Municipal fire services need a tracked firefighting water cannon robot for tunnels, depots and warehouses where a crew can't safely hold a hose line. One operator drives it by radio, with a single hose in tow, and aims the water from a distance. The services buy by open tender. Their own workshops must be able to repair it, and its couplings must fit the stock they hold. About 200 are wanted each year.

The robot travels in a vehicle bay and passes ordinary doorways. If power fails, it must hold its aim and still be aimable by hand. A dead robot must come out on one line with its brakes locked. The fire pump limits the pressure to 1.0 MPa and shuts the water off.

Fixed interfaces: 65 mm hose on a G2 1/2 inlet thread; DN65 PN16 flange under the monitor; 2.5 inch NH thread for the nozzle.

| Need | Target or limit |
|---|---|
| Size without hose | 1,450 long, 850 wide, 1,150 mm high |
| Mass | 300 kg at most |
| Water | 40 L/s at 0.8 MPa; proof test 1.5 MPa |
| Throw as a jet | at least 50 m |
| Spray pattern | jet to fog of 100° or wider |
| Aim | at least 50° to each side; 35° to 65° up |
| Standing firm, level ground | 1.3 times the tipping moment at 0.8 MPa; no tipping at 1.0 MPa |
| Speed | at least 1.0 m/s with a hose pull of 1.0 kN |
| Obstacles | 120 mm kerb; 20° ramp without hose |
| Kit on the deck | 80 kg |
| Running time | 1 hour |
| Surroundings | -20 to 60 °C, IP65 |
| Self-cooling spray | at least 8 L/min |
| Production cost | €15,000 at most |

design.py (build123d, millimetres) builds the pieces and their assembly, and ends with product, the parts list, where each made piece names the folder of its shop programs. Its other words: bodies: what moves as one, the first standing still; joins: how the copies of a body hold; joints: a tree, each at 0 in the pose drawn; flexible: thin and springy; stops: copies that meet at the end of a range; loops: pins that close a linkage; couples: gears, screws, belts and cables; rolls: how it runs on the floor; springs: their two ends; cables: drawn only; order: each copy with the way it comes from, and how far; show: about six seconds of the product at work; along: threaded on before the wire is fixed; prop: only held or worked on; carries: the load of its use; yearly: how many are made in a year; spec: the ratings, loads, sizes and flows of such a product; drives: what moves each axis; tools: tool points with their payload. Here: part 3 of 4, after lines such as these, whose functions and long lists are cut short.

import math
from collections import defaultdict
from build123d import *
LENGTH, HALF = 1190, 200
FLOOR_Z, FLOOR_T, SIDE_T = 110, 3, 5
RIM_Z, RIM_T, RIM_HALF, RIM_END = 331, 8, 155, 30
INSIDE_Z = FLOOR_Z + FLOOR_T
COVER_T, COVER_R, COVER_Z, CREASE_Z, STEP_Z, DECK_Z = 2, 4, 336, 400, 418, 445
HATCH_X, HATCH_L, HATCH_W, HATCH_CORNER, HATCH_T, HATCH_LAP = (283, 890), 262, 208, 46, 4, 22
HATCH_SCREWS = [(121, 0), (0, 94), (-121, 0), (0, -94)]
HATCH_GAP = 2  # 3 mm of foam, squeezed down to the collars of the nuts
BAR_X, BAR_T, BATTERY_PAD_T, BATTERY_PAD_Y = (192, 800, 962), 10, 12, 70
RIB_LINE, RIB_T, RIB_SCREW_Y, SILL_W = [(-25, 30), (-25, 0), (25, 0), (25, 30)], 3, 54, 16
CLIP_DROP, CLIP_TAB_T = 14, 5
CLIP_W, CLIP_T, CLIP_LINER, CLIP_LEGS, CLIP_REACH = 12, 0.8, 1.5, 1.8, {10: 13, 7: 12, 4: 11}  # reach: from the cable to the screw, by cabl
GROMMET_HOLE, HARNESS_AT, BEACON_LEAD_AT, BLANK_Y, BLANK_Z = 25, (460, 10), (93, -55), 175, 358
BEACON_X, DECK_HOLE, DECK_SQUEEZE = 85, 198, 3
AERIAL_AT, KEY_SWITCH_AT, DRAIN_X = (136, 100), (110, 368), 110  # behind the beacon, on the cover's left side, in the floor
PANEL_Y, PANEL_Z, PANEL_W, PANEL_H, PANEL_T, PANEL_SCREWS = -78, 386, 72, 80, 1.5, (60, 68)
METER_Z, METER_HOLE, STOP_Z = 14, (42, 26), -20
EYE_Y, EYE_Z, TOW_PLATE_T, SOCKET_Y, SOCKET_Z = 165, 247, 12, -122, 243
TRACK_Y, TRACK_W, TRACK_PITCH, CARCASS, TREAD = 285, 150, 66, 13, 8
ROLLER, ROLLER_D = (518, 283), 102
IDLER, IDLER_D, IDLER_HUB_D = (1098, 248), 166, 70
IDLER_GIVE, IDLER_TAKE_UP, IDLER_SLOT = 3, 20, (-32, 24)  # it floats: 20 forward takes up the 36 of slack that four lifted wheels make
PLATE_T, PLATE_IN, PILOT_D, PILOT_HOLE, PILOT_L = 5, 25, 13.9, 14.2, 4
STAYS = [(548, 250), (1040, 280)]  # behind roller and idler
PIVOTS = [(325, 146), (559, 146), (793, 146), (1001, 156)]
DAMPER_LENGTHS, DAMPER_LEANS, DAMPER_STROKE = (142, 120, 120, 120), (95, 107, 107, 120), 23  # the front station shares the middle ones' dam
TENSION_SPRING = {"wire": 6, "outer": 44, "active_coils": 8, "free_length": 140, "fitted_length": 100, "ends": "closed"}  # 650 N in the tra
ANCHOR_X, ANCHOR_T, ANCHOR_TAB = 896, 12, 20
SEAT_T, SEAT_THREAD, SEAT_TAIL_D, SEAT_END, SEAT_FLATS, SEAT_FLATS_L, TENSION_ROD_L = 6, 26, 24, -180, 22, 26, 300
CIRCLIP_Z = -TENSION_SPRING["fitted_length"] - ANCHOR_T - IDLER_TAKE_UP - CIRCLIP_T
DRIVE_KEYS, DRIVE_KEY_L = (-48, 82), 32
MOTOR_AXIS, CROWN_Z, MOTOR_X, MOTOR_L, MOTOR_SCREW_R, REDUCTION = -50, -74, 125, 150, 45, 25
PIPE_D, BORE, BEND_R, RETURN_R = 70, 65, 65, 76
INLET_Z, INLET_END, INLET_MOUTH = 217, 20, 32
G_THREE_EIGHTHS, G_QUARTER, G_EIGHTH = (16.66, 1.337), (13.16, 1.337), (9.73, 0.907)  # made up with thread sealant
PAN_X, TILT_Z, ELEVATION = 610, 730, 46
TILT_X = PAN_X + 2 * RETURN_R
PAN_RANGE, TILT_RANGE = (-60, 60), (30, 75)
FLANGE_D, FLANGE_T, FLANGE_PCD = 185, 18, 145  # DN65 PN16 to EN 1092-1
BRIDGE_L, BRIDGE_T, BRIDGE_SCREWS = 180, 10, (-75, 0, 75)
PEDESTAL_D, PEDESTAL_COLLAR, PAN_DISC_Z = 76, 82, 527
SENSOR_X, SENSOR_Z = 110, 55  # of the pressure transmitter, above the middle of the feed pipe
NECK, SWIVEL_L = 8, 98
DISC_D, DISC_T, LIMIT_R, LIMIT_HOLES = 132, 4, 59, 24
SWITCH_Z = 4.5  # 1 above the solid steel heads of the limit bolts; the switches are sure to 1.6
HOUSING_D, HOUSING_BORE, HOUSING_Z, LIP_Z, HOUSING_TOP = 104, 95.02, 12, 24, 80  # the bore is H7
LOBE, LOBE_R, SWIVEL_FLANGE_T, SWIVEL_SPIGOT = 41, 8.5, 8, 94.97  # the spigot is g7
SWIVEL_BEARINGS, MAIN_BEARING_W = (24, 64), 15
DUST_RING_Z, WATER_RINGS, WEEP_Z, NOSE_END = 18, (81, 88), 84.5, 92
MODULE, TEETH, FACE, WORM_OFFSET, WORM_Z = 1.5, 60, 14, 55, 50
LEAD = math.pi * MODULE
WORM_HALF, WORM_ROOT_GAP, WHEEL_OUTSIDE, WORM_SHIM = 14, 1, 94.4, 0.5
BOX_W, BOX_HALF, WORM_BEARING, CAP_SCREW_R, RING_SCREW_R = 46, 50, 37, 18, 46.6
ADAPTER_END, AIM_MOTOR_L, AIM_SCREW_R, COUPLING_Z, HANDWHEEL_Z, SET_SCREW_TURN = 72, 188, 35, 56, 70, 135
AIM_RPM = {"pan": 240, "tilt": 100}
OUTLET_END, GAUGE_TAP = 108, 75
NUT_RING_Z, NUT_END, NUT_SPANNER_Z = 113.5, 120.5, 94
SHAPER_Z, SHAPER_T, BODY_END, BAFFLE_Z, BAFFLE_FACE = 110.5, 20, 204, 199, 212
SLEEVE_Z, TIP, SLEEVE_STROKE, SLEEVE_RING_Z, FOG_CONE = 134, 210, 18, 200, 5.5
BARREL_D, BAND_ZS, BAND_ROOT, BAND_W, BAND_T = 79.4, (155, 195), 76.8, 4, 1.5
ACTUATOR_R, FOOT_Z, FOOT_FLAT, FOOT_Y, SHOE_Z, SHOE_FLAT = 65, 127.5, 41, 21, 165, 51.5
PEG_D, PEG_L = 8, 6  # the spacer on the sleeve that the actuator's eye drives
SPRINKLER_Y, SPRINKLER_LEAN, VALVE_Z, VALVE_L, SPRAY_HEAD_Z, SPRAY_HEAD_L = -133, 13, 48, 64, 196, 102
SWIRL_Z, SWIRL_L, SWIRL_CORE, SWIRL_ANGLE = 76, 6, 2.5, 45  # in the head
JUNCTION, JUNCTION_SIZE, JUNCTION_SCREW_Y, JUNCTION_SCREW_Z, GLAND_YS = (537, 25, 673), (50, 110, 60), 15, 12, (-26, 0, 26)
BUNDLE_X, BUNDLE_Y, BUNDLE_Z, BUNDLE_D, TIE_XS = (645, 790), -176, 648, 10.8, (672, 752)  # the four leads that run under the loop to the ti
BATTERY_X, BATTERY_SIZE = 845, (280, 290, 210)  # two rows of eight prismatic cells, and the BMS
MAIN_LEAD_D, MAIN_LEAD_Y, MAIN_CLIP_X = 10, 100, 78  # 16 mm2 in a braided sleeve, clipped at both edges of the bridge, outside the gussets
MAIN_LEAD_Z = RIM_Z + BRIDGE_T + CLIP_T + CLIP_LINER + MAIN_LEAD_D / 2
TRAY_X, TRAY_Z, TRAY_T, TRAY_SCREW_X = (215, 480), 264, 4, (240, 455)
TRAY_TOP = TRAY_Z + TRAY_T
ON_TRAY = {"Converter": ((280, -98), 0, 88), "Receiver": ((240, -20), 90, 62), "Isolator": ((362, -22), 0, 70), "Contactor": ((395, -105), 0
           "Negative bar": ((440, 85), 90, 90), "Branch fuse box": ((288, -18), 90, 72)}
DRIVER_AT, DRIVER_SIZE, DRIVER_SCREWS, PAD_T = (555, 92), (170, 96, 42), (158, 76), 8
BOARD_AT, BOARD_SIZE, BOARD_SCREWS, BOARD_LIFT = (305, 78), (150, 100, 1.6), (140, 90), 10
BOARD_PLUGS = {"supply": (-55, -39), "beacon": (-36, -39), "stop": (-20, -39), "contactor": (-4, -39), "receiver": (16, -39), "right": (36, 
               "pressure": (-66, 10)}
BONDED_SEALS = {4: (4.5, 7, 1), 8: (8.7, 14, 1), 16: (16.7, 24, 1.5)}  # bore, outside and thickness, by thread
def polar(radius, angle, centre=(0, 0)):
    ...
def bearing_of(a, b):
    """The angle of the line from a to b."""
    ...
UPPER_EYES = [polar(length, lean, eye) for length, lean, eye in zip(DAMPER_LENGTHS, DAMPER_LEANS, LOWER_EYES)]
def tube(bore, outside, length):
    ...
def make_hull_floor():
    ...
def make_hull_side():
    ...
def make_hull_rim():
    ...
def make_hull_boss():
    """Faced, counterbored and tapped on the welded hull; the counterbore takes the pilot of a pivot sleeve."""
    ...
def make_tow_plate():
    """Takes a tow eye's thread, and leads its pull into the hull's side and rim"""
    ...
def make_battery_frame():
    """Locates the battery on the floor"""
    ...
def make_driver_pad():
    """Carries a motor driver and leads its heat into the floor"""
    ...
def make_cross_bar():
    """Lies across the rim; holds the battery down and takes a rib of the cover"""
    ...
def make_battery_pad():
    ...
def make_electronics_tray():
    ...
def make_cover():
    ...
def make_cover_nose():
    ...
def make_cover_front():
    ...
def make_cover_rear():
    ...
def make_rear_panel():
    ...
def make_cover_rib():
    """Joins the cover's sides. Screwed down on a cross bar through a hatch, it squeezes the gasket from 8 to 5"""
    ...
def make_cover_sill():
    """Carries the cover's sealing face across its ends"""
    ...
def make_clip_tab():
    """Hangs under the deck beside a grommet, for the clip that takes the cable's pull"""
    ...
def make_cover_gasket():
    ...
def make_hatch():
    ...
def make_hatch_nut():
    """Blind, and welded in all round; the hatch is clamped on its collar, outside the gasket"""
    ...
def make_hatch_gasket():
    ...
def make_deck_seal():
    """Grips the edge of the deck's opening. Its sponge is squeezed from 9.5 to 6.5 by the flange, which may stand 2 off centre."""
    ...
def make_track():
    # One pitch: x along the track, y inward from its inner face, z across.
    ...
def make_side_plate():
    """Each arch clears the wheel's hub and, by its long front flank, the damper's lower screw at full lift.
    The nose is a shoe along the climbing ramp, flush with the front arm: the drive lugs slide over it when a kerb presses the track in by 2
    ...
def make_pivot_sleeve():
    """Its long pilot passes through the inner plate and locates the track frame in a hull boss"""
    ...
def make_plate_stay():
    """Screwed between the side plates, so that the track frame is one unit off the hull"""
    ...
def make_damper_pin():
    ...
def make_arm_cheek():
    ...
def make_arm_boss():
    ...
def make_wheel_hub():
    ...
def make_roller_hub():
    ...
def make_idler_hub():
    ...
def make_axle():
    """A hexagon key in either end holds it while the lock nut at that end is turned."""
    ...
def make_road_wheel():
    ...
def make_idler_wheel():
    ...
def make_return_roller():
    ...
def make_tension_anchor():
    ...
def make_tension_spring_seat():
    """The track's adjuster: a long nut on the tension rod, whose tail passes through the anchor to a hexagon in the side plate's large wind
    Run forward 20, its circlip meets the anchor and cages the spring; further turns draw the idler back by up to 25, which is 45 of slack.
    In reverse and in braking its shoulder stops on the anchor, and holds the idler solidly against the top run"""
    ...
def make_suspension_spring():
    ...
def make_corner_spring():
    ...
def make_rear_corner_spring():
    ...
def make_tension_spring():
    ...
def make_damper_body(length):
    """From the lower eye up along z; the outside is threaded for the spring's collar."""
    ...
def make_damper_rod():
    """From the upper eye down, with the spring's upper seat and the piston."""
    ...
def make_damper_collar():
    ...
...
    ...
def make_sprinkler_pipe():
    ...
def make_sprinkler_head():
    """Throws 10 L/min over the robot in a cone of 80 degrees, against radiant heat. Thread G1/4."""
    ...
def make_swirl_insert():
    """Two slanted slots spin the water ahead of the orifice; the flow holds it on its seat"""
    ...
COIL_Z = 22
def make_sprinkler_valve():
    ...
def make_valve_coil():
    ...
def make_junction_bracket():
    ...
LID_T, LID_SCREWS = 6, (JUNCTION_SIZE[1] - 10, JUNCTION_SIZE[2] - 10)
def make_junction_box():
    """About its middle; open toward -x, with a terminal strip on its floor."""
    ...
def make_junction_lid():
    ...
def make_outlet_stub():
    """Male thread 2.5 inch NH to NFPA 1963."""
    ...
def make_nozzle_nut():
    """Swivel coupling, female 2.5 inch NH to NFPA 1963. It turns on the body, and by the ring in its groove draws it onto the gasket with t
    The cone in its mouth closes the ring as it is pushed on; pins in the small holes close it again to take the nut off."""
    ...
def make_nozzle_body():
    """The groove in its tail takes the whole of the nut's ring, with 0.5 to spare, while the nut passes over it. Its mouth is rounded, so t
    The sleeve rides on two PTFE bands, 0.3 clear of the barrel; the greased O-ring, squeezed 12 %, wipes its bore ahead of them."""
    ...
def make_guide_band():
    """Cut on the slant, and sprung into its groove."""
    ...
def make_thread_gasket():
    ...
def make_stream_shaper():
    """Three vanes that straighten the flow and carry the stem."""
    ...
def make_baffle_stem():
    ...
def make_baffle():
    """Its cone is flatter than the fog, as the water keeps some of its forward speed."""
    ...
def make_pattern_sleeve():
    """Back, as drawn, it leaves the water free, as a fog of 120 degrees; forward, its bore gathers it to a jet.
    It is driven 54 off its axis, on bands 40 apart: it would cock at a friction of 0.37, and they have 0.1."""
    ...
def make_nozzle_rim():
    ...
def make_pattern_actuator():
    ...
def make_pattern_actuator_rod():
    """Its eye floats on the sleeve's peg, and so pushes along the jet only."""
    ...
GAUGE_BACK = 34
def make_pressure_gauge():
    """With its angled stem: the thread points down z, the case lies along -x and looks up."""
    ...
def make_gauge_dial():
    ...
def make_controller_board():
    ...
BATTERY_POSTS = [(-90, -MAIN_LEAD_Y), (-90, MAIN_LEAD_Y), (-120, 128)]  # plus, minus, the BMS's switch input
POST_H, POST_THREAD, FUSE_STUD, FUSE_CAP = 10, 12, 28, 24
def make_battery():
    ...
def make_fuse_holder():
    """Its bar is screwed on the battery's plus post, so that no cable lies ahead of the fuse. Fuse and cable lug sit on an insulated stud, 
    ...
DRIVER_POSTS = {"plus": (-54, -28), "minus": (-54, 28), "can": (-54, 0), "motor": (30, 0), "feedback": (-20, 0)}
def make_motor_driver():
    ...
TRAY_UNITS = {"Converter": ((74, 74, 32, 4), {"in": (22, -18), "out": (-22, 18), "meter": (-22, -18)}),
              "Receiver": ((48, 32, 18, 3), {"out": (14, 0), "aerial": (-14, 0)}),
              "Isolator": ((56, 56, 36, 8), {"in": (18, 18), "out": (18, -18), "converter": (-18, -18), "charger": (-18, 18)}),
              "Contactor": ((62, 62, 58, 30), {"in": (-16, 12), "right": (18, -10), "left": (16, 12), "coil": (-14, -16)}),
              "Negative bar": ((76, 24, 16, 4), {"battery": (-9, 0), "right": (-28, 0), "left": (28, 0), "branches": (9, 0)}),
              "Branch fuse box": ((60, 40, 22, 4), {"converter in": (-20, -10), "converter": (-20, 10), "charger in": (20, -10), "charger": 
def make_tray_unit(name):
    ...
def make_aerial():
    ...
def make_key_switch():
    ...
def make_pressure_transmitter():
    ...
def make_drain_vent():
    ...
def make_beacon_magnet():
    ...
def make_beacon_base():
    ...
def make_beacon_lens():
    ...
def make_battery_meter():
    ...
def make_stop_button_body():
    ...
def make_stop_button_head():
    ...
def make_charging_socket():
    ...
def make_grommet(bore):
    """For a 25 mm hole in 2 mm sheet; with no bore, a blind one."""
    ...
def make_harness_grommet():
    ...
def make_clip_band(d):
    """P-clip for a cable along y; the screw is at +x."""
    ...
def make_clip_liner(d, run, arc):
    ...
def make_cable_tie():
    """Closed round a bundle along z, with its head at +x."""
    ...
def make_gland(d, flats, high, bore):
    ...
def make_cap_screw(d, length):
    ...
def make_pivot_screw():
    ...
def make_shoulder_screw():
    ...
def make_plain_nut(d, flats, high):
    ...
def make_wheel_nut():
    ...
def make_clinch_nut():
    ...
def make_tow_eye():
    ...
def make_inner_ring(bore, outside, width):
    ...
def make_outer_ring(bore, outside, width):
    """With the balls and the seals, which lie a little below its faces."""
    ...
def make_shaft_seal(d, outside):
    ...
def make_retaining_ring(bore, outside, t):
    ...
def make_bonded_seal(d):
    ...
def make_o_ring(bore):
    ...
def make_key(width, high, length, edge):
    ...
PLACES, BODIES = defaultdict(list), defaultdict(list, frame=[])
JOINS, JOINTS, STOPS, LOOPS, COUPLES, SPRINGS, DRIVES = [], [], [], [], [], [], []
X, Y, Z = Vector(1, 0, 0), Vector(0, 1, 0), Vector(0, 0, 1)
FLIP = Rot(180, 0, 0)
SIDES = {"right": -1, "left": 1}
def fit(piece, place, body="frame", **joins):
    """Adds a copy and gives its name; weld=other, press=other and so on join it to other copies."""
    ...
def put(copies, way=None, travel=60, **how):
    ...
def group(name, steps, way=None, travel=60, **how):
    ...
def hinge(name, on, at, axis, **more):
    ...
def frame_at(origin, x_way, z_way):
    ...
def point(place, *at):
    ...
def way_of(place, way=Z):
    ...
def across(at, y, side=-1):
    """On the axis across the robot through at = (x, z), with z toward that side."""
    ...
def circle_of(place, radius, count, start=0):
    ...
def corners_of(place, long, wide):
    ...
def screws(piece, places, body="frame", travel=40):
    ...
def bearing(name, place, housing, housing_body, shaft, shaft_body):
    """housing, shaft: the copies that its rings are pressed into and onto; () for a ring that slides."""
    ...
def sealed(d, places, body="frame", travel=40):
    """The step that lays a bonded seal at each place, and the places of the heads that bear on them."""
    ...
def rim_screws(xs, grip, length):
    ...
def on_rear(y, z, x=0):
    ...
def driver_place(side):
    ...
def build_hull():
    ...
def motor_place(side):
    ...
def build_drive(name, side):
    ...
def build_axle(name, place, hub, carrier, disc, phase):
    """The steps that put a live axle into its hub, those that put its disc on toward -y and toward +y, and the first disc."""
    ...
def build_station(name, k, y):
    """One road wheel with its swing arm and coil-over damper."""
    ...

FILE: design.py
def build_track_frame(name, side, sprocket, track):
    """The steps that build the frame with its inner discs and bolt it on, and those that put the outer discs on."""
    y, slide = side * TRACK_Y, f"{name} tension"
    stay_screws = {end: screws("Button screw M8x16 with thread lock", [across(at, y + end * (PLATE_IN + PLATE_T), end) for at in STAYS]) for end in (-1, 1)}
    steps = [put(fit("Side plate", across((0, 0), y + PLATE_IN + PLATE_T))), screws("Plate stay", [across(at, y) for at in STAYS]), stay_screws[1],
             put([fit("Pivot sleeve", across(at, y, -side)) for at in PIVOTS], -Y), screws("Damper pin", [across(at, y) for at in UPPER_EYES])]
    wheels, discs = [], {}
    for k in range(len(PIVOTS)):
        arm, onto_axle, discs[f"{name} wheel {k + 1}"] = build_station(name, k, y)
        steps, wheels = steps + arm, wheels + [onto_axle]

    hub = fit("Roller hub", across(ROLLER, y))
    into_hub, onto_axle, discs[f"{name} roller"] = build_axle(f"{name} roller", across(ROLLER, y), hub, "frame", "Return roller", 36)
    steps, wheels = steps + group(f"{name} roller", [put(hub), *into_hub], -Y, 150), wheels + [onto_axle]

    hub, line = fit("Idler hub", across(IDLER, y), slide), frame_at((ANCHOR_X, y, IDLER[1]), Y, X)
    into_hub, onto_axle, discs[f"{name} idler"] = build_axle(f"{name} idler", across(IDLER, y), hub, slide, "Idler wheel", 36)
    reach = ANCHOR_T + TENSION_SPRING["fitted_length"]
    anchor, spring = fit("Tension anchor", line), fit("Tension spring", line * Pos(0, 0, ANCHOR_T))
    seat, stop = fit("Tension spring seat", line * Pos(0, 0, reach), slide), fit("Tension circlip", line * Pos(0, 0, reach + CIRCLIP_Z), slide)
    rod = fit("Tension rod", line * Pos(0, 0, IDLER[0] - 16 - ANCHOR_X), slide, glue=hub)  # set in the hub with stud locker
    tensioner = [put(hub), *into_hub, put(rod, -X), put(seat, -X, 240), put(spring, -X, 240), put(anchor, -X, 140), put(stop, -X, 110),
                 put(fit("Lock nut M16", line * Pos(0, 0, reach + SEAT_END) * FLIP, slide), -X)]
    hinge(slide, "frame", (IDLER[0], y, IDLER[1]), X, type="slide", range=[-IDLER_GIVE, IDLER_TAKE_UP])
    JOINTS[-2:] = JOINTS[:-3:-1]
    STOPS.extend([{"joint": slide, "at": IDLER_TAKE_UP, "between": [stop, anchor]}, {"joint": slide, "at": -IDLER_GIVE, "between": [seat, anchor]}])
    SPRINGS.append({"copy": spring, "from": ["frame", list(point(line, 0, 0, ANCHOR_T))], "to": [slide, list(point(line, 0, 0, reach))]})
    inner, outer = ([step for wheel in (*wheels, onto_axle) for step in wheel[toward]] for toward in (-side, side))
    steps += [*group(slide, tensioner, -Y, 150), put(fit("Side plate", across((0, 0), y - PLATE_IN)), -Y, 80), stay_screws[-1], *inner]

    face = y + side * (PLATE_IN + PLATE_T)
    COUPLES.extend({"follows": joint, "drive": f"{name} sprocket", "between": [disc, sprocket], "belt": track} for joint, disc in discs.items())
    return [*group(f"{name} track frame", steps, side * Y, 200), screws("Pivot screw", [across(at, face, side) for at in PIVOTS], travel=100),
            screws("Button screw M10x80", [across(at, face, side) for at in UPPER_EYES], travel=100)], outer


def build_feed_pipe():
    inlet, deck, tap = on_rear(0, INLET_Z), Pos(PAN_X, 0, RIM_Z + BRIDGE_T), Pos(SENSOR_X, 0, INLET_Z)
    riser = fit("Riser pipe", Pos(PAN_X, 0, INLET_Z + BEND_R))
    flange, bridge = fit("Riser flange", Pos(PAN_X, 0, RISER_TOP), weld=riser), fit("Monitor bridge", Pos(PAN_X, 0, RIM_Z), weld=riser)
    bend = fit("Pipe bend", frame_at((PAN_X - BEND_R, 0, INLET_Z), Z, X), weld=riser)
    pipe = fit("Feed pipe", frame_at((INLET_END, 0, INLET_Z), Z, X), weld=bend)
    gussets = [deck * Rot(0, 0, 45 + 90 * k) * Pos(PIPE_D / 2, 2.5) * Rot(90, 0, 0) for k in range(4)]
    steps = [put(riser), put(flange, Z), put(bridge, -Z, 80), *[put(fit("Riser gusset", at, weld=[bridge, riser]), way_of(at, X), 120) for at in gussets],
             put(bend, -Z), put(pipe, -X), put(fit("Inlet nipple", inlet, weld=pipe), -X), put(fit("Sensor boss", tap, weld=pipe), Z),
             screws("Pressure transmitter", [tap * Pos(0, 0, SENSOR_Z)]), put(fit("Inlet gasket", inlet * Pos(0, 0, -FLOOR_T - 1.8)), -X)]
    return [*group("feed pipe", steps, path=[[70, 0, 0], [0, 0, 300]]), screws("Inlet nut", [inlet]), rim_screws([PAN_X + x for x in BRIDGE_SCREWS], BRIDGE_T, 20),
            screws("Thread gasket", [inlet * Pos(0, 0, INLET_MOUTH - 0.25)]), screws("Inlet coupling", [inlet])]


def tray_place(name):
    return Pos(*ON_TRAY[name][0], TRAY_TOP) * Rot(0, 0, ON_TRAY[name][1])


BOARD_PLACE, BATTERY_PLACE = Pos(*BOARD_AT, TRAY_TOP + BOARD_LIFT), Pos(BATTERY_X, 0, INSIDE_Z)
FUSE_PLACE = BATTERY_PLACE * Pos(*BATTERY_POSTS[0], BATTERY_SIZE[2] + POST_H)
CHARGING_CLIP = frame_at((BAR_X[0], -CLIP_REACH[7], RIM_Z), Y, -Z)


def build_electrics():
    tray = [put(fit("Electronics tray", Pos())), put([fit(name, tray_place(name)) for name in ON_TRAY], Z, 100),
            screws("Cap screw M4x10", [tray_place(name) * Pos(side * apart / 2, 0, 5) for name, (_, _, apart) in ON_TRAY.items() for side in (-1, 1)]),
            screws("Board spacer", corners_of(BOARD_PLACE * Pos(0, 0, -BOARD_LIFT), *BOARD_SCREWS)), put(fit("Controller board", BOARD_PLACE), Z, 180),
            screws("Cap screw M3x16", corners_of(BOARD_PLACE * Pos(0, 0, BOARD_SIZE[2]), *BOARD_SCREWS))]
    battery = fit("Battery", BATTERY_PLACE)
    pads = [fit("Battery pad", Pos(x, y, INSIDE_Z + BATTERY_SIZE[2]), glue=battery) for x in BAR_X[1:] for y in (-BATTERY_PAD_Y, BATTERY_PAD_Y)]
    clips = [frame_at((PAN_X + end * MAIN_CLIP_X, side * MAIN_LEAD_Y, RIM_Z + BRIDGE_T), side * Y, Z) for end in (-1, 1) for side in (-1, 1)]
    leads = [screws("Fuse holder", [FUSE_PLACE]), screws("Cap screw M8x12 with thread lock", [FUSE_PLACE * Pos(0, 0, 3)]),
             *[put([fit("Harness clip band", clip), fit("Harness clip liner", clip)], Z, 40) for clip in clips],
             screws("Cap screw M5x8", [clip * Pos(CLIP_REACH[MAIN_LEAD_D], 0, CLIP_LEGS) for clip in clips])]
    rear_bar = [put(fit("Cross bar", Pos(BAR_X[0], 0, RIM_Z))), put([fit("Charging lead clip band", CHARGING_CLIP), fit("Charging lead clip liner", CHARGING_CLIP)], -Z),
                screws("Cap screw M5x8", [CHARGING_CLIP * Pos(CLIP_REACH[7], 0, CLIP_LEGS)])]
    return [*group("electronics", tray, Z, 200), rim_screws(TRAY_SCREW_X, TRAY_T, 12), put(battery, Z, 350), put(pads, Z, 120),
            *group("rear cross bar", rear_bar, Z, 120), screws("Cross bar", [Pos(x, 0, RIM_Z) for x in BAR_X[1:]], travel=120), rim_screws(BAR_X, BAR_T, 20), *leads]


PANEL_PLACE = on_rear(PANEL_Y, PANEL_Z, -PANEL_T)
AERIAL, KEY_SWITCH = Pos(*AERIAL_AT, DECK_Z), across(KEY_SWITCH_AT, HALF, 1)


def build_cover():
    cover = fit("Cover", Pos())
    rear, front = fit("Cover rear", Plane.YZ.location, weld=cover), fit("Cover front", Plane.YZ.offset(LENGTH - COVER_T).location, weld=cover)
    ribs = [Pos(x, 0, RIM_Z + BAR_T) for x in (BAR_X[0], BAR_X[2])]
    nuts = [Pos(middle + x, y, DECK_Z) for middle in HATCH_X for x, y in HATCH_SCREWS]
    clinched = [fit("Clinch nut", at * FLIP * Pos(0, 0, PANEL_T + COVER_T), press=rear) for at in corners_of(PANEL_PLACE, *PANEL_SCREWS)]
    welding = [put(cover), *[put(fit("Cover rib", rib, weld=cover), way, 260) for rib, way in zip(ribs, (-X, X))], put([fit("Hatch nut", nut, weld=cover) for nut in nuts], Z),
               *group("cover rear", [put(rear), put(clinched, X)], -X), put(front, X), put(fit("Cover nose", Pos(), weld=[cover, front]), Z),
               put([fit("Cover sill", Pos(x, 0, COVER_Z), weld=[cover, end]) for x, end in ((COVER_T, rear), (LENGTH - COVER_T - SILL_W, front))], -Z)]
    fitting, button = [], PANEL_PLACE * Pos(0, STOP_Z)
    for grommet, clip, at, d, way in (("Harness grommet", "Harness clip", HARNESS_AT, 10, -1), ("Beacon grommet", "Beacon lead clip", BEACON_LEAD_AT, 4, 1)):
        place = frame_at((*at, DECK_Z - COVER_T - CLIP_DROP), way * Y, way * X) * Pos(0, 0, -d / 2 - CLIP_LINER - CLIP_T)
        welding.append(put(fit("Clip tab", place * Pos(CLIP_REACH[d], 0, -CLIP_TAB_T), weld=cover), -Z, 130))
        fitting += [put(fit(grommet, Pos(*at, DECK_Z)), Z), put([fit(clip + " band", place), fit(clip + " liner", place)], -Z, 130),
                    screws("Cap screw M5x8", [place * Pos(CLIP_REACH[d], 0, CLIP_LEGS)], travel=20)]
    fitting += [screws("Blind grommet", [on_rear(side * BLANK_Y, BLANK_Z) for side in (-1, 1)]), put(fit("Rear panel", on_rear(PANEL_Y, PANEL_Z), glue=rear), -X),  # bedded in sealant
                screws("Button screw M4x6", corners_of(PANEL_PLACE, *PANEL_SCREWS)), put(fit("Battery meter", PANEL_PLACE * Pos(0, METER_Z), snap=rear), -X),
                put([fit("Emergency stop button body", button), fit("Emergency stop button head", button)], -X),
                screws("Emergency stop button nut", [button * FLIP * Pos(0, 0, PANEL_T + COVER_T)])]
    for piece, place in (("Aerial", AERIAL), ("Key switch", KEY_SWITCH)):
        fitting += [screws(piece, [place]), screws(piece + " nut", [place * FLIP * Pos(0, 0, COVER_T)])]
    beacon = Pos(BEACON_X, 0, DECK_Z)
    base = fit("Beacon base", beacon)
    return [put(fit("Cover gasket", Pos(0, 0, RIM_Z), glue="Hull rim-1"), Z, 150), *group("cover", welding + fitting, Z, 200),
            screws("Cap screw M8x12 with thread lock", [rib * Pos(0, side * RIB_SCREW_Y, RIB_T) for rib in ribs for side in (-1, 1)], travel=150),
            put([fit("Hatch gasket", Pos(x, 0, DECK_Z), glue=cover) for x in HATCH_X], Z), screws("Hatch", [Pos(x, 0, DECK_Z + HATCH_GAP) for x in HATCH_X]),
            screws("Button screw M5x12", [nut * Pos(0, 0, HATCH_GAP + HATCH_T) for nut in nuts]), put(fit("Deck seal", Pos(PAN_X, 0, DECK_Z)), Z),
            put([fit("Beacon magnet", beacon, magnet=cover, glue=base), base, fit("Beacon lens", beacon, glue=base)], Z)]


PAN = Pos(PAN_X, 0, PAN_DISC_Z)
TILT = frame_at((TILT_X, TILT_DISC_Y, TILT_Z), X, -Y)
NOZZLE = Pos(TILT_X, 0, TILT_Z) * Rot(0, 90 - ELEVATION, 0)
SPRINKLER = Pos(PAN_X, SPRINKLER_Y, TILT_Z) * Rot(0, -SPRINKLER_LEAN, 0)
COIL = SPRINKLER * Pos(-22, 0, VALVE_Z + COIL_Z) * Rot(0, -90, 0)
ADAPTER = WORM_PLANE.location * FLIP
SWITCHES = [Pos(*polar(LIMIT_R, side * 180 / LIMIT_HOLES), SWITCH_Z) for side in (-1, 1)]


def build_swivel(name, place, spindle, carried, middle, limits):
    """All that goes onto a welded spindle. The housing belongs to the pan link on both axes."""
    turning, axis = f"{name} worm", way_of(place)
    worm_end, motor_end = place * WORM_PLANE.location, place * ADAPTER
    along = way_of(worm_end)
    housing, worm, wheel = fit("Swivel housing", place, "pan"), fit("Worm", worm_end, turning), fit("Worm wheel", place, carried)
    bolts = [middle * Pos(*polar(LIMIT_R, side * (limits + 180 / LIMIT_HOLES))) for side in (-1, 1)]
    stops = [middle * Pos(*polar(LIMIT_R, side * (limits + 540 / LIMIT_HOLES))) for side in (-1, 1)]  # they meet the switch ring a degree past the limits
    under = place * Pos(0, 0, HOUSING_Z - 6)
    case = [put(housing), put(fit("Switch ring", under, "pan"), -axis), screws("Countersunk screw M4x12", circle_of(under * FLIP, RING_SCREW_R, 4, 45), "pan"),
            screws("Proximity switch", [place * at for at in SWITCHES], "pan"), screws("Grease nipple", [place * frame_at((-WORM_OFFSET - BOX_W / 2, 26, WORM_Z), Y, -X)], "pan")]
    # At 0.8 MPa the tilt's main bearing takes 3.5 kN along and 6.1 kN across, a third of its static rating; the other takes 4.5 kN across, 0.4 of its own.
    lower = bearing("Swivel main bearing", place * Pos(0, 0, SWIVEL_BEARINGS[0]), (), "pan", spindle, carried)
    upper = bearing("Swivel bearing", place * Pos(0, 0, SWIVEL_BEARINGS[1]), (), "pan", (), carried)
    flange, radial = motor_end * Pos(0, 0, ADAPTER_END), worm_end * Rot(0, 0, SET_SCREW_TURN)
    motor = [fit(f"{name.title()} motor", flange, "pan"), fit(f"{name.title()} motor shaft", flange, turning)]
    key, cap = fit("Motor key", motor_end * frame_at((2.2, 0, COUPLING_Z), Z, X), turning), fit("Worm cap", worm_end, "pan")
    hinge(turning, "pan", worm_end.position, along)
    COUPLES.append({"follows": turning, "drive": name, "ratio": -TEETH if name == "pan" else TEETH, "between": [worm, wheel]})
    # 1.8 N m x 60 x 0.42; the motor's clutch slips at 4 N m; the worm locks itself
    DRIVES.append({"joint": name, "by": motor, "rated": 45, "peak": 100, "speed": 6 * AIM_RPM[name] / TEETH})
    return [screws("Limit bolt", bolts, carried), screws("Nut M5", [bolt * FLIP * Pos(0, 0, DISC_T) for bolt in bolts], carried, 15),
            screws("Cap screw M5x12", [stop * FLIP * Pos(0, 0, DISC_T) for stop in stops], carried, 20), screws("Stop post", stops, carried),
            put(fit("Dust O-ring", place * Pos(0, 0, DUST_RING_Z), carried), axis, 100), *group(f"{name} housing", case, axis, 120), put(lower, axis, 100),
            put(fit("Swivel key", place * frame_at((35, 0, WORM_Z), Z, X), carried), path=[list(4 * way_of(place, X)), list(70 * axis)]), put(wheel, axis, 100), put(upper, axis),
            put(fit("Retaining ring", place * Pos(0, 0, SWIVEL_BEARINGS[1] + 10.05), carried), axis), *[put(fit("Water O-ring", place * Pos(0, 0, z), carried), axis) for z in WATER_RINGS],
            put(worm, along, 130, lead=LEAD, at=list(worm_end.position)),
            *[put(bearing("Worm bearing", end * Pos(0, 0, WORM_BEARING), housing, "pan", worm, turning), way_of(end), 70) for end in (worm_end, motor_end)],
            put(fit("Motor adapter", motor_end, "pan"), -along), screws("Cap screw M4x25", circle_of(flange * Pos(0, 0, -5), CAP_SCREW_R, 4), "pan"),
            *group(f"{name} motor", [put(motor), put(key, way_of(motor_end, X), 20)], -along), screws("Cap screw M4x12", circle_of(flange * Pos(0, 0, 5), AIM_SCREW_R, 4, 45), "pan"),
            put(fit("Worm shim", worm_end * Pos(0, 0, WORM_BEARING + 7), "pan"), along),  # chosen to take up the end play
            put(cap, along), put(fit("Worm seal", worm_end * Pos(0, 0, BOX_HALF + 2.5), "pan", press=cap), along),  # lip outward: it keeps water out and lets spent grease pass
            screws("Cap screw M4x16", circle_of(worm_end * Pos(0, 0, BOX_HALF + 10), CAP_SCREW_R, 4), "pan"), put(fit("Handwheel", radial * Pos(0, 0, HANDWHEEL_Z), turning), along),
            screws("Set screw M4x5", [radial * Pos(10, 0, HANDWHEEL_Z + 5) * Rot(0, 90, 0)], turning)]

def build_nozzle():
    jet, under, actuator = way_of(NOZZLE), NOZZLE * Plane.YZ.location, NOZZLE * Pos(ACTUATOR_R, 0)
    body, sleeve = fit("Nozzle body", NOZZLE, "tilt"), fit("Pattern sleeve", NOZZLE, "sleeve")
    unit = [fit("Pattern actuator", actuator, "tilt"), fit("Pattern actuator rod", actuator, "pattern")]
    for slide, radius in (("pattern", ACTUATOR_R), ("sleeve", 0)):
        hinge(slide, "tilt", point(NOZZLE, radius, 0, SHOE_Z), jet, type="slide", range=[0, SLEEVE_STROKE])
    LOOPS.append({"between": ["pattern", "sleeve"], "at": list(point(NOZZLE, SHOE_FLAT + PEG_L / 2, 0, SHOE_Z)), "axis": list(way_of(under))})
    DRIVES.append({"joint": "pattern", "by": unit, "rated": 300, "peak": 450, "speed": 5})
    return [put(body), put(fit("Stream shaper", NOZZLE * Pos(0, 0, SHAPER_Z), "tilt", glue=body), -jet), put(fit("Baffle stem", NOZZLE, "tilt"), jet, 90),
            screws("Cap screw M8x30", [NOZZLE * Pos(0, 0, SHAPER_Z) * FLIP], "tilt", 70), put(fit("Nozzle nut ring", NOZZLE * Pos(0, 0, NUT_RING_Z), "tilt"), -jet),
            *group("nozzle nut", [put(fit("Nozzle nut", NOZZLE, "tilt")), put(fit("Thread gasket", NOZZLE * Pos(0, 0, OUTLET_END - 0.25), "tilt"), jet)], -jet),
            put(fit("Baffle", NOZZLE, "tilt"), jet), screws("Cap screw M8x20 with thread lock", [NOZZLE * Pos(0, 0, BAFFLE_FACE - 8)], "tilt"),
            *[put(fit("Guide band", NOZZLE * Pos(0, 0, z - BAND_W / 2), "tilt"), jet, 70) for z in BAND_ZS],
            put(fit("Sleeve O-ring", NOZZLE * Pos(0, 0, SLEEVE_RING_Z), "tilt"), jet), put(sleeve, jet, 100), put(fit("Nozzle rim", NOZZLE * Pos(0, 0, TIP - 9), "sleeve", glue=sleeve), jet),
            put(unit, way_of(under)), screws("Cap screw M4x12", [under * Pos(side * FOOT_Y, FOOT_Z, FOOT_FLAT + 5) for side in (-1, 1)], "tilt"),
            screws("Sleeve spacer", [under * Pos(0, SHOE_Z, SHOE_FLAT)], "sleeve"), screws("Cap screw M5x12", [under * Pos(0, SHOE_Z, SHOE_FLAT + PEG_L)], "sleeve")]


def build_monitor():
    jet, spray, flange_screws = way_of(NOZZLE), way_of(SPRINKLER), Pos(0, 0, HOUSING_TOP + SWIVEL_FLANGE_T)
    hinge("pan", "frame", PAN.position, Z, range=list(PAN_RANGE))
    hinge("tilt", "pan", TILT.position, -Y, range=[angle - ELEVATION for angle in TILT_RANGE])

    pedestal = fit("Pedestal", Pos(PAN_X, 0, DECK_Z))
    spindle = fit("Swivel spindle", PAN, weld=pedestal)
    foot = [put(spindle), put(fit("Limit disc", PAN * Pos(0, 0, -DISC_T), weld=spindle), -Z), put(pedestal, -Z),
            put(fit("Pedestal flange", Pos(PAN_X, 0, DECK_Z - FLANGE_T), weld=pedestal), -Z),
            put(fit("Face O-ring", Pos(PAN_X, 0, DECK_Z - FLANGE_T + 0.95)), -Z),
            *build_swivel("pan", PAN, spindle, "frame", PAN, PAN_RANGE[1])]

    bend = fit("Pipe bend", frame_at((TILT_X, -BEND_R, TILT_Z), jet, Y), "tilt")
    spindle, middle = fit("Swivel spindle", TILT, "tilt", weld=bend), TILT * Rot(0, 0, ELEVATION - sum(TILT_RANGE) / 2)
    disc = TILT * Rot(0, 0, ELEVATION - TILT_RANGE[0])
    outlet = [put(spindle), put(fit("Limit disc", disc * Pos(0, 0, -DISC_T), "tilt", weld=spindle), Y), put(bend, Y), put(fit("Outlet stub", NOZZLE, "tilt", weld=bend), jet),
              *build_swivel("tilt", TILT, spindle, "tilt", middle, (TILT_RANGE[1] - TILT_RANGE[0]) / 2)]

    flange = fit("Swivel flange", PAN, "pan")
    neck = fit("Neck pipe", PAN * Pos(0, 0, SWIVEL_L), "pan", weld=flange)
    bend = fit("Pipe bend", frame_at((PAN_X, 0, TILT_Z - BEND_R), -Y, Z), "pan", weld=neck)
    pipe = fit("Loop pipe", frame_at((PAN_X, -BEND_R, TILT_Z), spray, -Y), "pan", weld=bend)
    turn = fit("Return bend", frame_at((PAN_X, LOOP_Y, TILT_Z), X, -Y), "pan", weld=pipe)
    deep, long, high = JUNCTION_SIZE
    loop = [put(flange), put(neck, Z), put(bend, Z), put(pipe, -Y), put(fit("Sprinkler boss", SPRINKLER, "pan", weld=pipe), spray), put(turn, -Y),
            put(fit("Swivel flange", TILT, "pan", weld=turn), Y), put(fit("Junction bracket", frame_at((JUNCTION[0] + deep / 2, 0, BRACKET_Z), Y, X), "pan", weld=flange), -X)]

    box, lid = Pos(*JUNCTION), on_rear(*JUNCTION[1:], JUNCTION[0] - deep / 2 + LID_T)
    gauge, head = NOZZLE * frame_at((-43, 0, GAUGE_TAP), Z, -X), fit("Sprinkler head", SPRINKLER * Pos(0, 0, SPRAY_HEAD_Z), "pan")
    seals, heads = sealed(4, [on_rear(side * JUNCTION_SCREW_Y, JUNCTION[2] + JUNCTION_SCREW_Z, JUNCTION[0] + deep / 2 - 4) for side in (-1, 1)], "pan", 70)
    steps = [*foot, *group("loop", loop, Z), screws("Cap screw M6x20", corners_of(PAN * flange_screws, 2 * LOBE, 2 * LOBE), "pan"),
             *group("outlet", outlet, Y, 80), screws("Cap screw M6x20", corners_of(TILT * flange_screws, 2 * LOBE, 2 * LOBE), "pan"),
             put([fit("Pressure gauge", gauge, "tilt"), fit("Gauge dial", gauge * Pos(-GAUGE_BACK, 0, 24), "tilt")], way_of(gauge)), *group("nozzle", build_nozzle(), jet),
             put([fit("Sprinkler valve", SPRINKLER * Pos(0, 0, VALVE_Z), "pan"), fit("Valve coil", COIL, "pan")], spray),
             put(fit("Sprinkler pipe", SPRINKLER * Pos(0, 0, VALVE_Z + VALVE_L), "pan"), spray), put(fit("Sprinkler nut", SPRINKLER * Pos(0, 0, SPRAY_HEAD_Z) * FLIP, "pan"), spray),
             *group("sprinkler head", [put(head), put(fit("Swirl insert", SPRINKLER * Pos(0, 0, SPRAY_HEAD_Z + SWIRL_Z), "pan", glue=head), -spray, 100)], spray),
             *group("junction box", [put(fit("Junction box", box, "pan")), *[screws("Gland M12", [box * side * Pos(0, y, high / 2) for y in GLAND_YS], "pan") for side in (Pos(), FLIP)],
                                     screws("Gland M20", [box * frame_at((0, -long / 2, 0), X, -Y)], "pan")], -X, 80),
             seals, screws("Cap screw M4x10", heads, "pan", 70), put(fit("Junction lid", lid, "pan"), -X), screws("Cap screw M3x16", corners_of(lid * Pos(0, 0, 3), *LID_SCREWS), "pan"),
             put([fit("Cable tie", frame_at((x, BUNDLE_Y, BUNDLE_Z), Z, X), "pan") for x in TIE_XS], in_place="tied")]
    bolts = [Pos(PAN_X, 0, DECK_Z) * Rot(0, 0, 90 * k) * Pos(FLANGE_PCD / 2, 0) for k in range(4)]
    return [*group("monitor", steps, Z, 100), *[put(fit(piece, bolt * Pos(0, 0, lift)), path=[[0, 0, 46], list(250 * (Y if bolt.position.Y > -1 else -Y))])
                                                for bolt in bolts for piece, lift in (("Bonded seal M16", 0), ("Flange bolt", BONDED_SEALS[16][2]))]]


def build_hose():
    inlet = on_rear(0, INLET_Z)
    coupling = fit("Hose coupling", inlet)
    hose = fit("Fire hose", inlet * Pos(0, 0, 92), crimp=coupling)
    return group("hose", [put(coupling), put(hose, -X, 100), put(fit("Hose binding", inlet * Pos(0, 0, 92), crimp=hose), -X, 320)], -X)


# Every screw has a dry thread-locking patch. The swivels are packed with grease, and closed with flange sealant.
# Bushes, shaft seals and clinch nuts are sold oversize, and are drawn as pressed in
ORDER = build_hull()
for side_name, side_sign in SIDES.items():
    ORDER += build_drive(side_name, side_sign)
ORDER += [screws("Motor driver", [driver_place(side) for side in (-1, 1)], travel=250),
          screws("Cap screw M5x12", [at for side in (-1, 1) for at in corners_of(driver_place(side) * Pos(0, 0, 5), *DRIVER_SCREWS)], travel=250),
          *build_feed_pipe(), *build_electrics(), *build_cover(), *build_monitor(), *build_hose()]


# ---------------------------------------------------------------- cables
def cable(d, colour, *way, sweep=5):
    """A cable along straight legs, with bends of up to sweep x d. A name in way says which body carries the points after it."""
    points, bodies, body = [], [], "frame"
    for item in way:
        if isinstance(item, str):
            body = item
        else:
            points, bodies = points + [Vector(item)], bodies + [body]
    runs = [b - a for a, b in zip(points, points[1:])]
    ways = [run.normalized() for run in runs]
    halves = [0, *[math.tan(math.radians(a.get_angle(b) / 2)) for a, b in zip(ways, ways[1:])], 0]
    radii = [min(sweep * d, (run.length - 1) / max(a + b, 0.01)) for run, a, b in zip(runs, halves, halves[1:])]
    through = [[bodies[0], points[0], ways[0]]]
    for k in range(1, len(runs)):
        back = min(radii[k - 1], radii[k]) * halves[k]
        bend = [[bodies[k], points[k] - ways[k - 1] * back, ways[k - 1]], [bodies[k], points[k] + ways[k] * back, ways[k]]]
        through += bend if back > 0.01 else bend[:1]
    return hanging(d, colour, *through, [bodies[-1], points[-1], ways[-1]])


def hanging(d, colour, *through):
    return {"d": d, "finish": colour + " plastic", "through": [[body, list(at), list(way)] for body, at, way in through]}


def spliced(first, second):
    """One cable from two fixed runs, with a free loop between them."""
    return {**first, "through": first["through"] + second["through"]}


def arch(d, colour, start, height, end, *over):
    """Up from one terminal, across at that height, and down to the other."""
    return cable(d, colour, start, *[(x, y, height) for x, y, *_ in (start, *over, end)], end)


def post(unit, name):
    (_, _, high, _), posts = TRAY_UNITS[unit]
    return point(tray_place(unit), *posts[name], high + POST_H)


def driver_post(side, name):
    return point(driver_place(SIDES[side]), *DRIVER_POSTS[name], DRIVER_SIZE[2] + POST_H)


def plug(name):
    return point(BOARD_PLACE, *BOARD_PLUGS[name], BOARD_SIZE[2])


def down_to(end, height):
    return (end.X, end.Y, height), end


def hull_cables():
    plus, minus, enable = (point(BATTERY_PLACE, *at, BATTERY_SIZE[2] + POST_H) for at in BATTERY_POSTS)
    fused, past_bridge = (plus.X - FUSE_STUD - FUSE_CAP / 2, plus.Y, MAIN_LEAD_Z), PAN_X - BRIDGE_L / 2 - 32
    meter, button = point(PANEL_PLACE, 0, METER_Z, -20), point(PANEL_PLACE, 0, STOP_Z, -30)
    clip = point(CHARGING_CLIP, 0, 0, 3.5 + CLIP_LINER + CLIP_T)
    cables = [cable(MAIN_LEAD_D, "red", fused, (past_bridge, plus.Y, MAIN_LEAD_Z), *down_to(post("Isolator", "in"), MAIN_LEAD_Z)),
              cable(MAIN_LEAD_D, "black", minus, (minus.X - 22, minus.Y, MAIN_LEAD_Z), (past_bridge, minus.Y, MAIN_LEAD_Z), *down_to(post("Negative bar", "battery"), MAIN_LEAD_Z)),
              arch(8, "red", post("Isolator", "out"), 362, post("Contactor", "in")),
              arch(6, "red", post("Contactor", "right"), 360, driver_post("right", "plus")), arch(6, "red", post("Contactor", "left"), 360, driver_post("left", "plus")),
              arch(6, "black", post("Negative bar", "right"), 348, driver_post("right", "minus")), arch(6, "black", post("Negative bar", "left"), 322, driver_post("left", "minus")),
              *[arch(6, "red", post("Isolator", branch), 338, post("Branch fuse box", branch + " in")) for branch in ("converter", "charger")],
              arch(6, "black", post("Negative bar", "branches"), 346, post("Branch fuse box", "minus")), arch(7, "black", post("Branch fuse box", "converter"), 336, post("Converter", "in")),
              cable(3, "black", point(AERIAL, 0, 0, -12), (*AERIAL_AT, 408), *down_to(post("Receiver", "aerial"), 408)),
              arch(4, "grey", Vector(SENSOR_X, 0, INLET_Z + SENSOR_Z + 56), 388, plug("pressure")),
              cable(5, "grey", point(KEY_SWITCH, 0, 0, -30), point(KEY_SWITCH, 0, 0, -64), (155, 136, 392), *down_to(enable, 392)),
              arch(7, "black", post("Converter", "out"), 336, plug("supply")), arch(4, "grey", post("Receiver", "out"), 312, plug("receiver")),
              arch(4, "grey", post("Contactor", "coil"), 354, plug("contactor")),
              arch(4, "grey", plug("right"), 300, driver_post("right", "can"), (362, 24), (496, 24), (510, -60)), arch(4, "grey", plug("left"), 312, driver_post("left", "can"), (400, 44), (470, 44)),
              cable(4, "grey", meter, *down_to(post("Converter", "meter"), meter.Z)),
              cable(5, "grey", button, button + 50 * X, button + (100, 0, 12), button + (220, 0, 12), *down_to(plug("stop"), button.Z + 12)),
              cable(4, "black", (*polar(35, bearing_of((BEACON_X, 0), BEACON_LEAD_AT), (BEACON_X, 0)), DECK_Z + 13), (*BEACON_LEAD_AT, DECK_Z + 13), (*BEACON_LEAD_AT, 385),
                    (256, BEACON_LEAD_AT[1], 385), *down_to(plug("beacon"), 385), sweep=3.3),
              cable(7, "black", (22, SOCKET_Y, SOCKET_Z), (45, SOCKET_Y, SOCKET_Z), (45, SOCKET_Y, 295), clip - 35 * X, clip + 30 * X, *down_to(post("Branch fuse box", "charger"), clip.Z))]
    for name, side in SIDES.items():
        power, feedback = (point(motor_place(side), 0, y, MOTOR_L + 68) for y in (18, -18))
        cables += [cable(9, "orange", power, power + 75 * X, *down_to(driver_post(name, "motor"), power.Z)),
                   cable(6, "green", feedback, feedback + 25 * X, feedback + (80, 0, 17), *down_to(driver_post(name, "feedback"), feedback.Z + 17))]
    return cables


def from_gland(k, side, reach, aside=0):
    """From the terminal strip out through gland k of the junction box's top (side 1) or bottom (-1)."""
    x, y, z = JUNCTION[0], JUNCTION[1] + GLAND_YS[k] + aside, JUNCTION[2]
    return "pan", (x + 9, y, z + side * 3), (x, y, z + side * 18), (x, y, z + side * (JUNCTION_SIZE[2] / 2 + 22 + reach))


def into(place, z, straight):
    """The last leg of a cable that ends at z on the axis of place."""
    return point(place, 0, 0, z + straight), point(place, 0, 0, z)


def bundled(y, z, on=0):
    """The way through the cable ties, that far off their middle, and straight on past the bundle's end."""
    return [(x, BUNDLE_Y + y, BUNDLE_Z + z) for x in (BUNDLE_X[0], *TIE_XS, BUNDLE_X[1] + on)]


def monitor_cables():
    gland, entry = ADAPTER * Pos(0, 0, ADAPTER_END) * AIM_GLAND.location, Vector(JUNCTION)
    to_deck = cable(10, "black", *down_to(plug("monitor"), 385)[::-1], (*HARNESS_AT, 385), (*HARNESS_AT, DECK_Z + 9), sweep=3.6)
    loop = hanging(10, "black", ("frame", (461, -24, 486), -Y), ("frame", (470, -105, 455), (0.14, -0.99, 0)), ("pan", (500, -232, 585), Z), ("pan", entry - 100 * Y, Y),
                   ("pan", entry - 50 * Y, Y), ("pan", entry + (5, -26, 0), (0.35, 0.94, 0)))
    to_nozzle = cable(5, "grey", *from_gland(1, 1, 28), (566, -52, 753), (568, -60, 637), *bundled(0, 3), (835, -110, 664))
    cables = [spliced(to_deck, loop), spliced(to_nozzle, hanging(5, "grey", ("tilt", point(NOZZLE, ACTUATOR_R, 0, 66), way_of(NOZZLE)))),
              cable(6, "grey", *from_gland(0, 1, 24), (557, -42, 749), (558, -62, 630), *bundled(0, -2.5), *into(TILT * gland, 32, 42)),
              cable(5, "black", *from_gland(2, 1, 34), (512, -84, 745), *into(COIL * Plane((-16, 0, 42), z_dir=-X).location, 12, 36)),
              cable(6, "black", *from_gland(0, -1, 19), (510, -30, 602), (530, -54, 626), (600, -56, 622), (645, -66, 590), *into(PAN * gland, 32, 50))]
    for aside, switch in zip((-1.8, 1.8), SWITCHES):
        cables += [cable(3.2, "black", *from_gland(2, -1, 12, -aside), (560, 68 - aside, 609), (672 - aside, 64 - aside, 609), *into(PAN * switch, 34, 30 - 3 * aside)),
                   cable(3.2, "black", *from_gland(1, -1, 13, aside), (552 + aside, 8, 608), (552 + aside, -54 + aside, 608), (600, -62 + aside, 610 + aside),
                         *bundled(2.15 * aside, 0.7, 38), *into(TILT * switch, 34, 24 + 3 * aside))]
    return cables


# The key switch is the robot's on and off: it works the BMS's discharge switch, and with it off nothing behind the battery's posts is live. The isolator is for service.
# Rails and what hangs on them
#   48 V: battery 60 Ah -> 100 A fuse on its plus post -> isolator -> contactor (16 mm2) -> two drivers (10 mm2), 44 A rated, 110 A peak; back through the negative bar
#   48 V branches: links of 10 mm2 -> branch fuse box, 15 A each -> 2 x 2.5 mm2 to the converter (from behind the isolator) and to the charging socket (from ahead of it, 10 A)
#   24 V, 15 A: converter -> controller board, fused 15 A; 5.5 A running, 11.3 A with all three bridges at their limits; 5 V and 3.3 V are made on the board
#   track motors: each driver's phases (3 x 6 mm2, 53 A peak); Hall sensors, encoder and spring brake on its feedback cable; commands by CAN from the board
#   pan motor (2.9 A, limit 6.5 A), tilt motor (1.3 A, limit 2.9 A), nozzle actuator (0.4 A, limit 0.8 A): three PWM bridges on the board, which ramp them and follow the stick
#     -> harness 4 x 0.75 + 14 x 0.34 mm2, whose plug passes the deck's hole end first -> junction box -> a lead to each
#   sprinkler valve (0.33 A), contactor coil, beacon: low-side switches; four limit switches and the two aiming motors' encoders: optocoupler inputs, by the same harness
#   beacon, valve, sensors and stop circuit each have a self-resetting fuse of their own, so that a burnt lead stops nothing else
#   stop button: one contact feeds the coils of the contactor and of the relay ahead of the bridges, the other tells the controller; without 48 V the brakes close
#   receiver, pressure transmitter: 5 V and signal from the board; aerial: coaxial lead to the receiver; battery meter: 48 V from the converter's fused input
CABLES = hull_cables() + monitor_cables()


def copies(piece, shape):
    return [place * shape for place in PLACES[piece]]


if __name__ == "__main__":
    assembly = Compound(children=[
        *copies("Hull floor", make_hull_floor()),  # Hull floor
        *copies("Hull side", make_hull_side()),  # Hull side
        *copies("Hull rim", make_hull_rim()),  # Hull rim
        *copies("Hull boss", make_hull_boss()),  # Hull boss
        *copies("Tow plate", make_tow_plate()),  # Tow plate
        *copies("Battery frame", make_battery_frame()),  # Battery frame
        *copies("Driver pad", make_driver_pad()),  # Driver pad
        *copies("Cross bar", make_cross_bar()),  # Cross bar
        *copies("Battery pad", make_battery_pad()),  # Battery pad
        *copies("Electronics tray", make_electronics_tray()),  # Electronics tray
        *copies("Cover", make_cover()),  # Cover
        *copies("Cover nose", make_cover_nose()),  # Cover nose
        *copies("Cover front", make_cover_front()),  # Cover front
        *copies("Cover rear", make_cover_rear()),  # Cover rear
        *copies("Cover rib", make_cover_rib()),  # Cover rib
        *copies("Cover sill", make_cover_sill()),  # Cover sill
        *copies("Clip tab", make_clip_tab()),  # Clip tab
        *copies("Hatch nut", make_hatch_nut()),  # Hatch nut
        *copies("Rear panel", make_rear_panel()),  # Rear panel
        *copies("Cover gasket", make_cover_gasket()),  # Cover gasket
        *copies("Hatch", make_hatch()),  # Hatch
        *copies("Hatch gasket", make_hatch_gasket()),  # Hatch gasket
        *copies("Deck seal", make_deck_seal()),  # Deck seal
        *copies("Side plate", make_side_plate()),  # Side plate
        *copies("Pivot sleeve", make_pivot_sleeve()),  # Pivot sleeve
        *copies("Plate stay", make_plate_stay()),  # Plate stay
        *copies("Damper pin", make_damper_pin()),  # Damper pin
        *copies("Arm cheek", make_arm_cheek()),  # Arm cheek
        *copies("Arm boss", make_arm_boss()),  # Arm boss
        *copies("Wheel hub", make_wheel_hub()),  # Wheel hub
        *copies("Roller hub", make_roller_hub()),  # Roller hub
        *copies("Idler hub", make_idler_hub()),  # Idler hub
        *copies("Axle", make_axle()),  # Axle
        *copies("Road wheel", make_road_wheel()),  # Road wheel
        *copies("Idler wheel", make_idler_wheel()),  # Idler wheel
        *copies("Return roller", make_return_roller()),  # Return roller
        *copies("Tension anchor", make_tension_anchor()),  # Tension anchor
        *copies("Tension spring seat", make_tension_spring_seat()),  # Tension spring seat
        *copies("Suspension spring", make_suspension_spring()),  # Suspension spring
        *copies("Corner spring", make_corner_spring()),  # Corner spring
        *copies("Rear corner spring", make_rear_corner_spring()),  # Rear corner spring
        *copies("Tension spring", make_tension_spring()),  # Tension spring
        *copies("Sprocket disc", make_sprocket_disc()),  # Sprocket disc
        *copies("Sprocket hub", make_sprocket_hub()),  # Sprocket hub
        *copies("Outer drive pin", make_outer_drive_pin()),  # Outer drive pin
        *copies("Inner drive pin", make_inner_drive_pin()),  # Inner drive pin
        *copies("Output shaft", make_output_shaft()),  # Output shaft
        *copies("Large washer", make_large_washer()),  # Large washer
        *copies("Output housing", make_output_housing()),  # Output housing
        *copies("Inlet nipple", make_inlet_nipple()),  # Inlet nipple
        *copies("Inlet gasket", make_inlet_gasket()),  # Inlet gasket
        *copies("Inlet nut", make_inlet_nut()),  # Inlet nut
        *copies("Feed pipe", make_feed_pipe()),  # Feed pipe
        *copies("Sensor boss", make_sensor_boss()),  # Sensor boss
        *copies("Riser pipe", make_riser_pipe()),  # Riser pipe
        *copies("Monitor bridge", make_monitor_bridge()),  # Monitor bridge
        *copies("Riser gusset", make_riser_gusset()),  # Riser gusset
        *copies("Riser flange", make_riser_flange()),  # Riser flange
        *copies("Pedestal flange", make_pedestal_flange()),  # Pedestal flange
        *copies("Pedestal", make_pedestal()),  # Pedestal
        *copies("Swivel spindle", make_swivel_spindle()),  # Swivel spindle
        *copies("Limit disc", make_limit_disc()),  # Limit disc
        *copies("Swivel housing", make_swivel_housing()),  # Swivel housing
        *copies("Swivel flange", make_swivel_flange()),  # Swivel flange
        *copies("Switch ring", make_switch_ring()),  # Switch ring
        *copies("Worm wheel", make_worm_wheel()),  # Worm wheel
        *copies("Worm", make_worm()),  # Worm
        *copies("Worm cap", make_worm_cap()),  # Worm cap
        *copies("Motor adapter", make_motor_adapter()),  # Motor adapter
        *copies("Handwheel", make_handwheel()),  # Handwheel
        *copies("Neck pipe", make_neck_pipe()),  # Neck pipe
        *copies("Loop pipe", make_loop_pipe()),  # Loop pipe
        *copies("Sprinkler boss", make_sprinkler_boss()),  # Sprinkler boss
        *copies("Sprinkler pipe", make_sprinkler_pipe()),  # Sprinkler pipe
        *copies("Sprinkler head", make_sprinkler_head()),  # Sprinkler head
        *copies("Swirl insert", make_swirl_insert()),  # Swirl insert
        *copies("Junction bracket", make_junction_bracket()),  # Junction bracket
        *copies("Outlet stub", make_outlet_stub()),  # Outlet stub
        *copies("Nozzle nut", make_nozzle_nut()),  # Nozzle nut
        *copies("Nozzle body", make_nozzle_body()),  # Nozzle body
        *copies("Thread gasket", make_thread_gasket()),  # Thread gasket
        *copies("Stream shaper", make_stream_shaper()),  # Stream shaper
        *copies("Baffle stem", make_baffle_stem()),  # Baffle stem
        *copies("Baffle", make_baffle()),  # Baffle
        *copies("Pattern sleeve", make_pattern_sleeve()),  # Pattern sleeve
        *copies("Nozzle rim", make_nozzle_rim()),  # Nozzle rim
        *copies("Controller board", make_controller_board()),  # Controller board
        *copies("Track", make_track()),  # Track
        *copies("Damper body", make_damper_body(DAMPER_LENGTHS[1])),  # Damper body
        *copies("Damper rod", make_damper_rod()),  # Damper rod
        *copies("Rear damper body", make_damper_body(DAMPER_LENGTHS[0])),  # Rear damper body
        *copies("Rear damper rod", make_damper_rod()),  # Rear damper rod
        *copies("Damper collar", make_damper_collar()),  # Damper collar
        *copies("Pivot bush", make_pivot_bush()),  # Pivot bush
        *copies("Wheel bearing outer ring", make_outer_ring(20, 42, 12)),  # Wheel bearing outer ring
        *copies("Wheel bearing inner ring", make_inner_ring(20, 42, 12)),  # Wheel bearing inner ring
        *copies("Worm bearing outer ring", make_outer_ring(15, 28, 7)),  # Worm bearing outer ring
        *copies("Worm bearing inner ring", make_inner_ring(15, 28, 7)),  # Worm bearing inner ring
        *copies("Output bearing outer ring", make_outer_ring(35, 62, 14)),  # Output bearing outer ring
        *copies("Output bearing inner ring", make_inner_ring(35, 62, 14)),  # Output bearing inner ring
        *copies("Swivel bearing outer ring", make_outer_ring(75, 95, 10)),  # Swivel bearing outer ring
        *copies("Swivel bearing inner ring", make_inner_ring(75, 95, 10)),  # Swivel bearing inner ring
        *copies("Swivel main bearing outer ring", make_outer_ring(75, 95, MAIN_BEARING_W)),  # Swivel main bearing outer ring
        *copies("Swivel main bearing inner ring", make_inner_ring(75, 95, MAIN_BEARING_W)),  # Swivel main bearing inner ring
        *copies("Reducer case", make_reducer_case()),  # Reducer case
        *copies("Reducer output", make_reducer_output()),  # Reducer output
        *copies("Reducer input", make_reducer_input()),  # Reducer input
        *copies("Drive motor stator", make_drive_motor_stator()),  # Drive motor stator
        *copies("Drive motor rotor", make_drive_motor_rotor()),  # Drive motor rotor
        *copies("Drive brake", make_drive_brake()),  # Drive brake
        *copies("Drive encoder", make_drive_encoder()),  # Drive encoder
        *copies("Output seal", make_shaft_seal(35, 52)),  # Output seal
        *copies("Worm seal", make_shaft_seal(15, 26)),  # Worm seal
        *copies("Drive key", make_key(8, 7, DRIVE_KEY_L, 0.3)),  # Drive key
        *copies("Swivel key", make_key(4, 4, 20, 0.2)),  # Swivel key
        *copies("Motor key", make_key(3, 3, 12, 0.2)),  # Motor key
        *copies("Worm shim", tube(20, 27.9, WORM_SHIM)),  # Worm shim
        *copies("Face O-ring", make_o_ring(114)),  # Face O-ring
        *copies("Dust O-ring", make_o_ring(78)),  # Dust O-ring
        *copies("Water O-ring", make_o_ring(70)),  # Water O-ring
        *copies("Sleeve O-ring", make_o_ring(75)),  # Sleeve O-ring
        *copies("Guide band", make_guide_band()),  # Guide band
        *copies("Sleeve spacer", tube(5.3, PEG_D, PEG_L)),  # Sleeve spacer
        *copies("Pipe bend", make_pipe_bend(BEND_R, 90)),  # Pipe bend
        *copies("Return bend", make_pipe_bend(RETURN_R, 180)),  # Return bend
        *copies("Inlet coupling", make_inlet_coupling()),  # Inlet coupling
        *copies("Hose coupling", make_hose_coupling()),  # Hose coupling
        *copies("Hose binding", make_hose_binding()),  # Hose binding
        *copies("Fire hose", tube(66, 72, 290)),  # Fire hose
        *copies("Retaining ring", make_retaining_ring(72, 81, 2.5)),  # Retaining ring
        *copies("Nozzle nut ring", make_retaining_ring(81.5, 88.5, 2)),  # Nozzle nut ring
        *copies("Pan motor", make_aiming_motor()),  # Pan motor
        *copies("Pan motor shaft", make_aiming_motor_shaft()),  # Pan motor shaft
        *copies("Tilt motor", make_aiming_motor()),  # Tilt motor
        *copies("Tilt motor shaft", make_aiming_motor_shaft()),  # Tilt motor shaft
        *copies("Proximity switch", make_proximity_switch()),  # Proximity switch
        *copies("Grease nipple", make_grease_nipple()),  # Grease nipple
        *copies("Sprinkler valve", make_sprinkler_valve()),  # Sprinkler valve
        *copies("Valve coil", make_valve_coil()),  # Valve coil
        *copies("Sprinkler nut", make_plain_nut(G_QUARTER[0], 17, 5)),  # Sprinkler nut
        *copies("Cable tie", make_cable_tie()),  # Cable tie
        *copies("Junction box", make_junction_box()),  # Junction box
        *copies("Junction lid", make_junction_lid()),  # Junction lid
        *copies("Pattern actuator", make_pattern_actuator()),  # Pattern actuator
        *copies("Pattern actuator rod", make_pattern_actuator_rod()),  # Pattern actuator rod
        *copies("Pressure gauge", make_pressure_gauge()),  # Pressure gauge
        *copies("Gauge dial", make_gauge_dial()),  # Gauge dial
        *copies("Battery", make_battery()),  # Battery
        *copies("Motor driver", make_motor_driver()),  # Motor driver
        *copies("Converter", make_tray_unit("Converter")),  # Converter
        *copies("Receiver", make_tray_unit("Receiver")),  # Receiver
        *copies("Isolator", make_tray_unit("Isolator")),  # Isolator
        *copies("Contactor", make_tray_unit("Contactor")),  # Contactor
        *copies("Fuse holder", make_fuse_holder()),  # Fuse holder
        *copies("Negative bar", make_tray_unit("Negative bar")),  # Negative bar
        *copies("Branch fuse box", make_tray_unit("Branch fuse box")),  # Branch fuse box
        *copies("Aerial", make_aerial()),  # Aerial
        *copies("Aerial nut", make_plain_nut(12, 17, 4)),  # Aerial nut
        *copies("Key switch", make_key_switch()),  # Key switch
        *copies("Key switch nut", make_plain_nut(19, 22, 4)),  # Key switch nut
        *copies("Pressure transmitter", make_pressure_transmitter()),  # Pressure transmitter
        *copies("Drain vent", make_drain_vent()),  # Drain vent
        *copies("Drain vent nut", make_plain_nut(12, 17, 4)),  # Drain vent nut
        *copies("Beacon magnet", make_beacon_magnet()),  # Beacon magnet
        *copies("Beacon base", make_beacon_base()),  # Beacon base
        *copies("Beacon lens", make_beacon_lens()),  # Beacon lens
        *copies("Battery meter", make_battery_meter()),  # Battery meter

        *copies("Emergency stop button body", make_stop_button_body()),  # Emergency stop button body
        *copies("Emergency stop button head", make_stop_button_head()),  # Emergency stop button head
        *copies("Emergency stop button nut", make_plain_nut(16, 19, 4)),  # Emergency stop button nut
        *copies("Charging socket", make_charging_socket()),  # Charging socket
        *copies("Charging socket nut", make_plain_nut(21, 26, 4)),  # Charging socket nut
        *copies("Harness grommet", make_harness_grommet()),  # Harness grommet
        *copies("Beacon grommet", make_grommet(4)),  # Beacon grommet
        *copies("Blind grommet", make_grommet(0)),  # Blind grommet
        *copies("Gland M12", make_gland(12, 15, 22, 7)),  # Gland M12
        *copies("Gland M20", make_gland(20, 22, 25, 10)),  # Gland M20
        *copies("Harness clip band", make_clip_band(10)),  # Harness clip band
        *copies("Harness clip liner", make_clip_liner(10, 5.34, 285)),  # Harness clip liner
        *copies("Charging lead clip band", make_clip_band(7)),  # Charging lead clip band
        *copies("Charging lead clip liner", make_clip_liner(7, 4.2, 277)),  # Charging lead clip liner
        *copies("Beacon lead clip band", make_clip_band(4)),  # Beacon lead clip band
        *copies("Beacon lead clip liner", make_clip_liner(4, 3.21, 268)),  # Beacon lead clip liner
        *copies("Bonded seal M4", make_bonded_seal(4)),  # Bonded seal M4
        *copies("Bonded seal M8", make_bonded_seal(8)),  # Bonded seal M8
        *copies("Bonded seal M16", make_bonded_seal(16)),  # Bonded seal M16
        *copies("Stop post", make_plain_nut(5, 8, 10)),  # Stop post
        *copies("Board spacer", tube(3.2, 6, BOARD_LIFT)),  # Board spacer
        *copies("Clinch nut", make_clinch_nut()),  # Clinch nut
        *copies("Tow eye", make_tow_eye()),  # Tow eye
        *copies("Wheel nut", make_wheel_nut()),  # Wheel nut
        *copies("Pivot screw", make_pivot_screw()),  # Pivot screw
        *copies("Damper screw", make_shoulder_screw()),  # Damper screw
        *copies("Cap screw M3x16", make_cap_screw(3, 16)),  # Cap screw M3x16
        *copies("Cap screw M4x10", make_cap_screw(4, 10)),  # Cap screw M4x10
        *copies("Cap screw M4x12", make_cap_screw(4, 12)),  # Cap screw M4x12
        *copies("Cap screw M4x16", make_cap_screw(4, 16)),  # Cap screw M4x16
        *copies("Cap screw M4x25", make_cap_screw(4, 25)),  # Cap screw M4x25
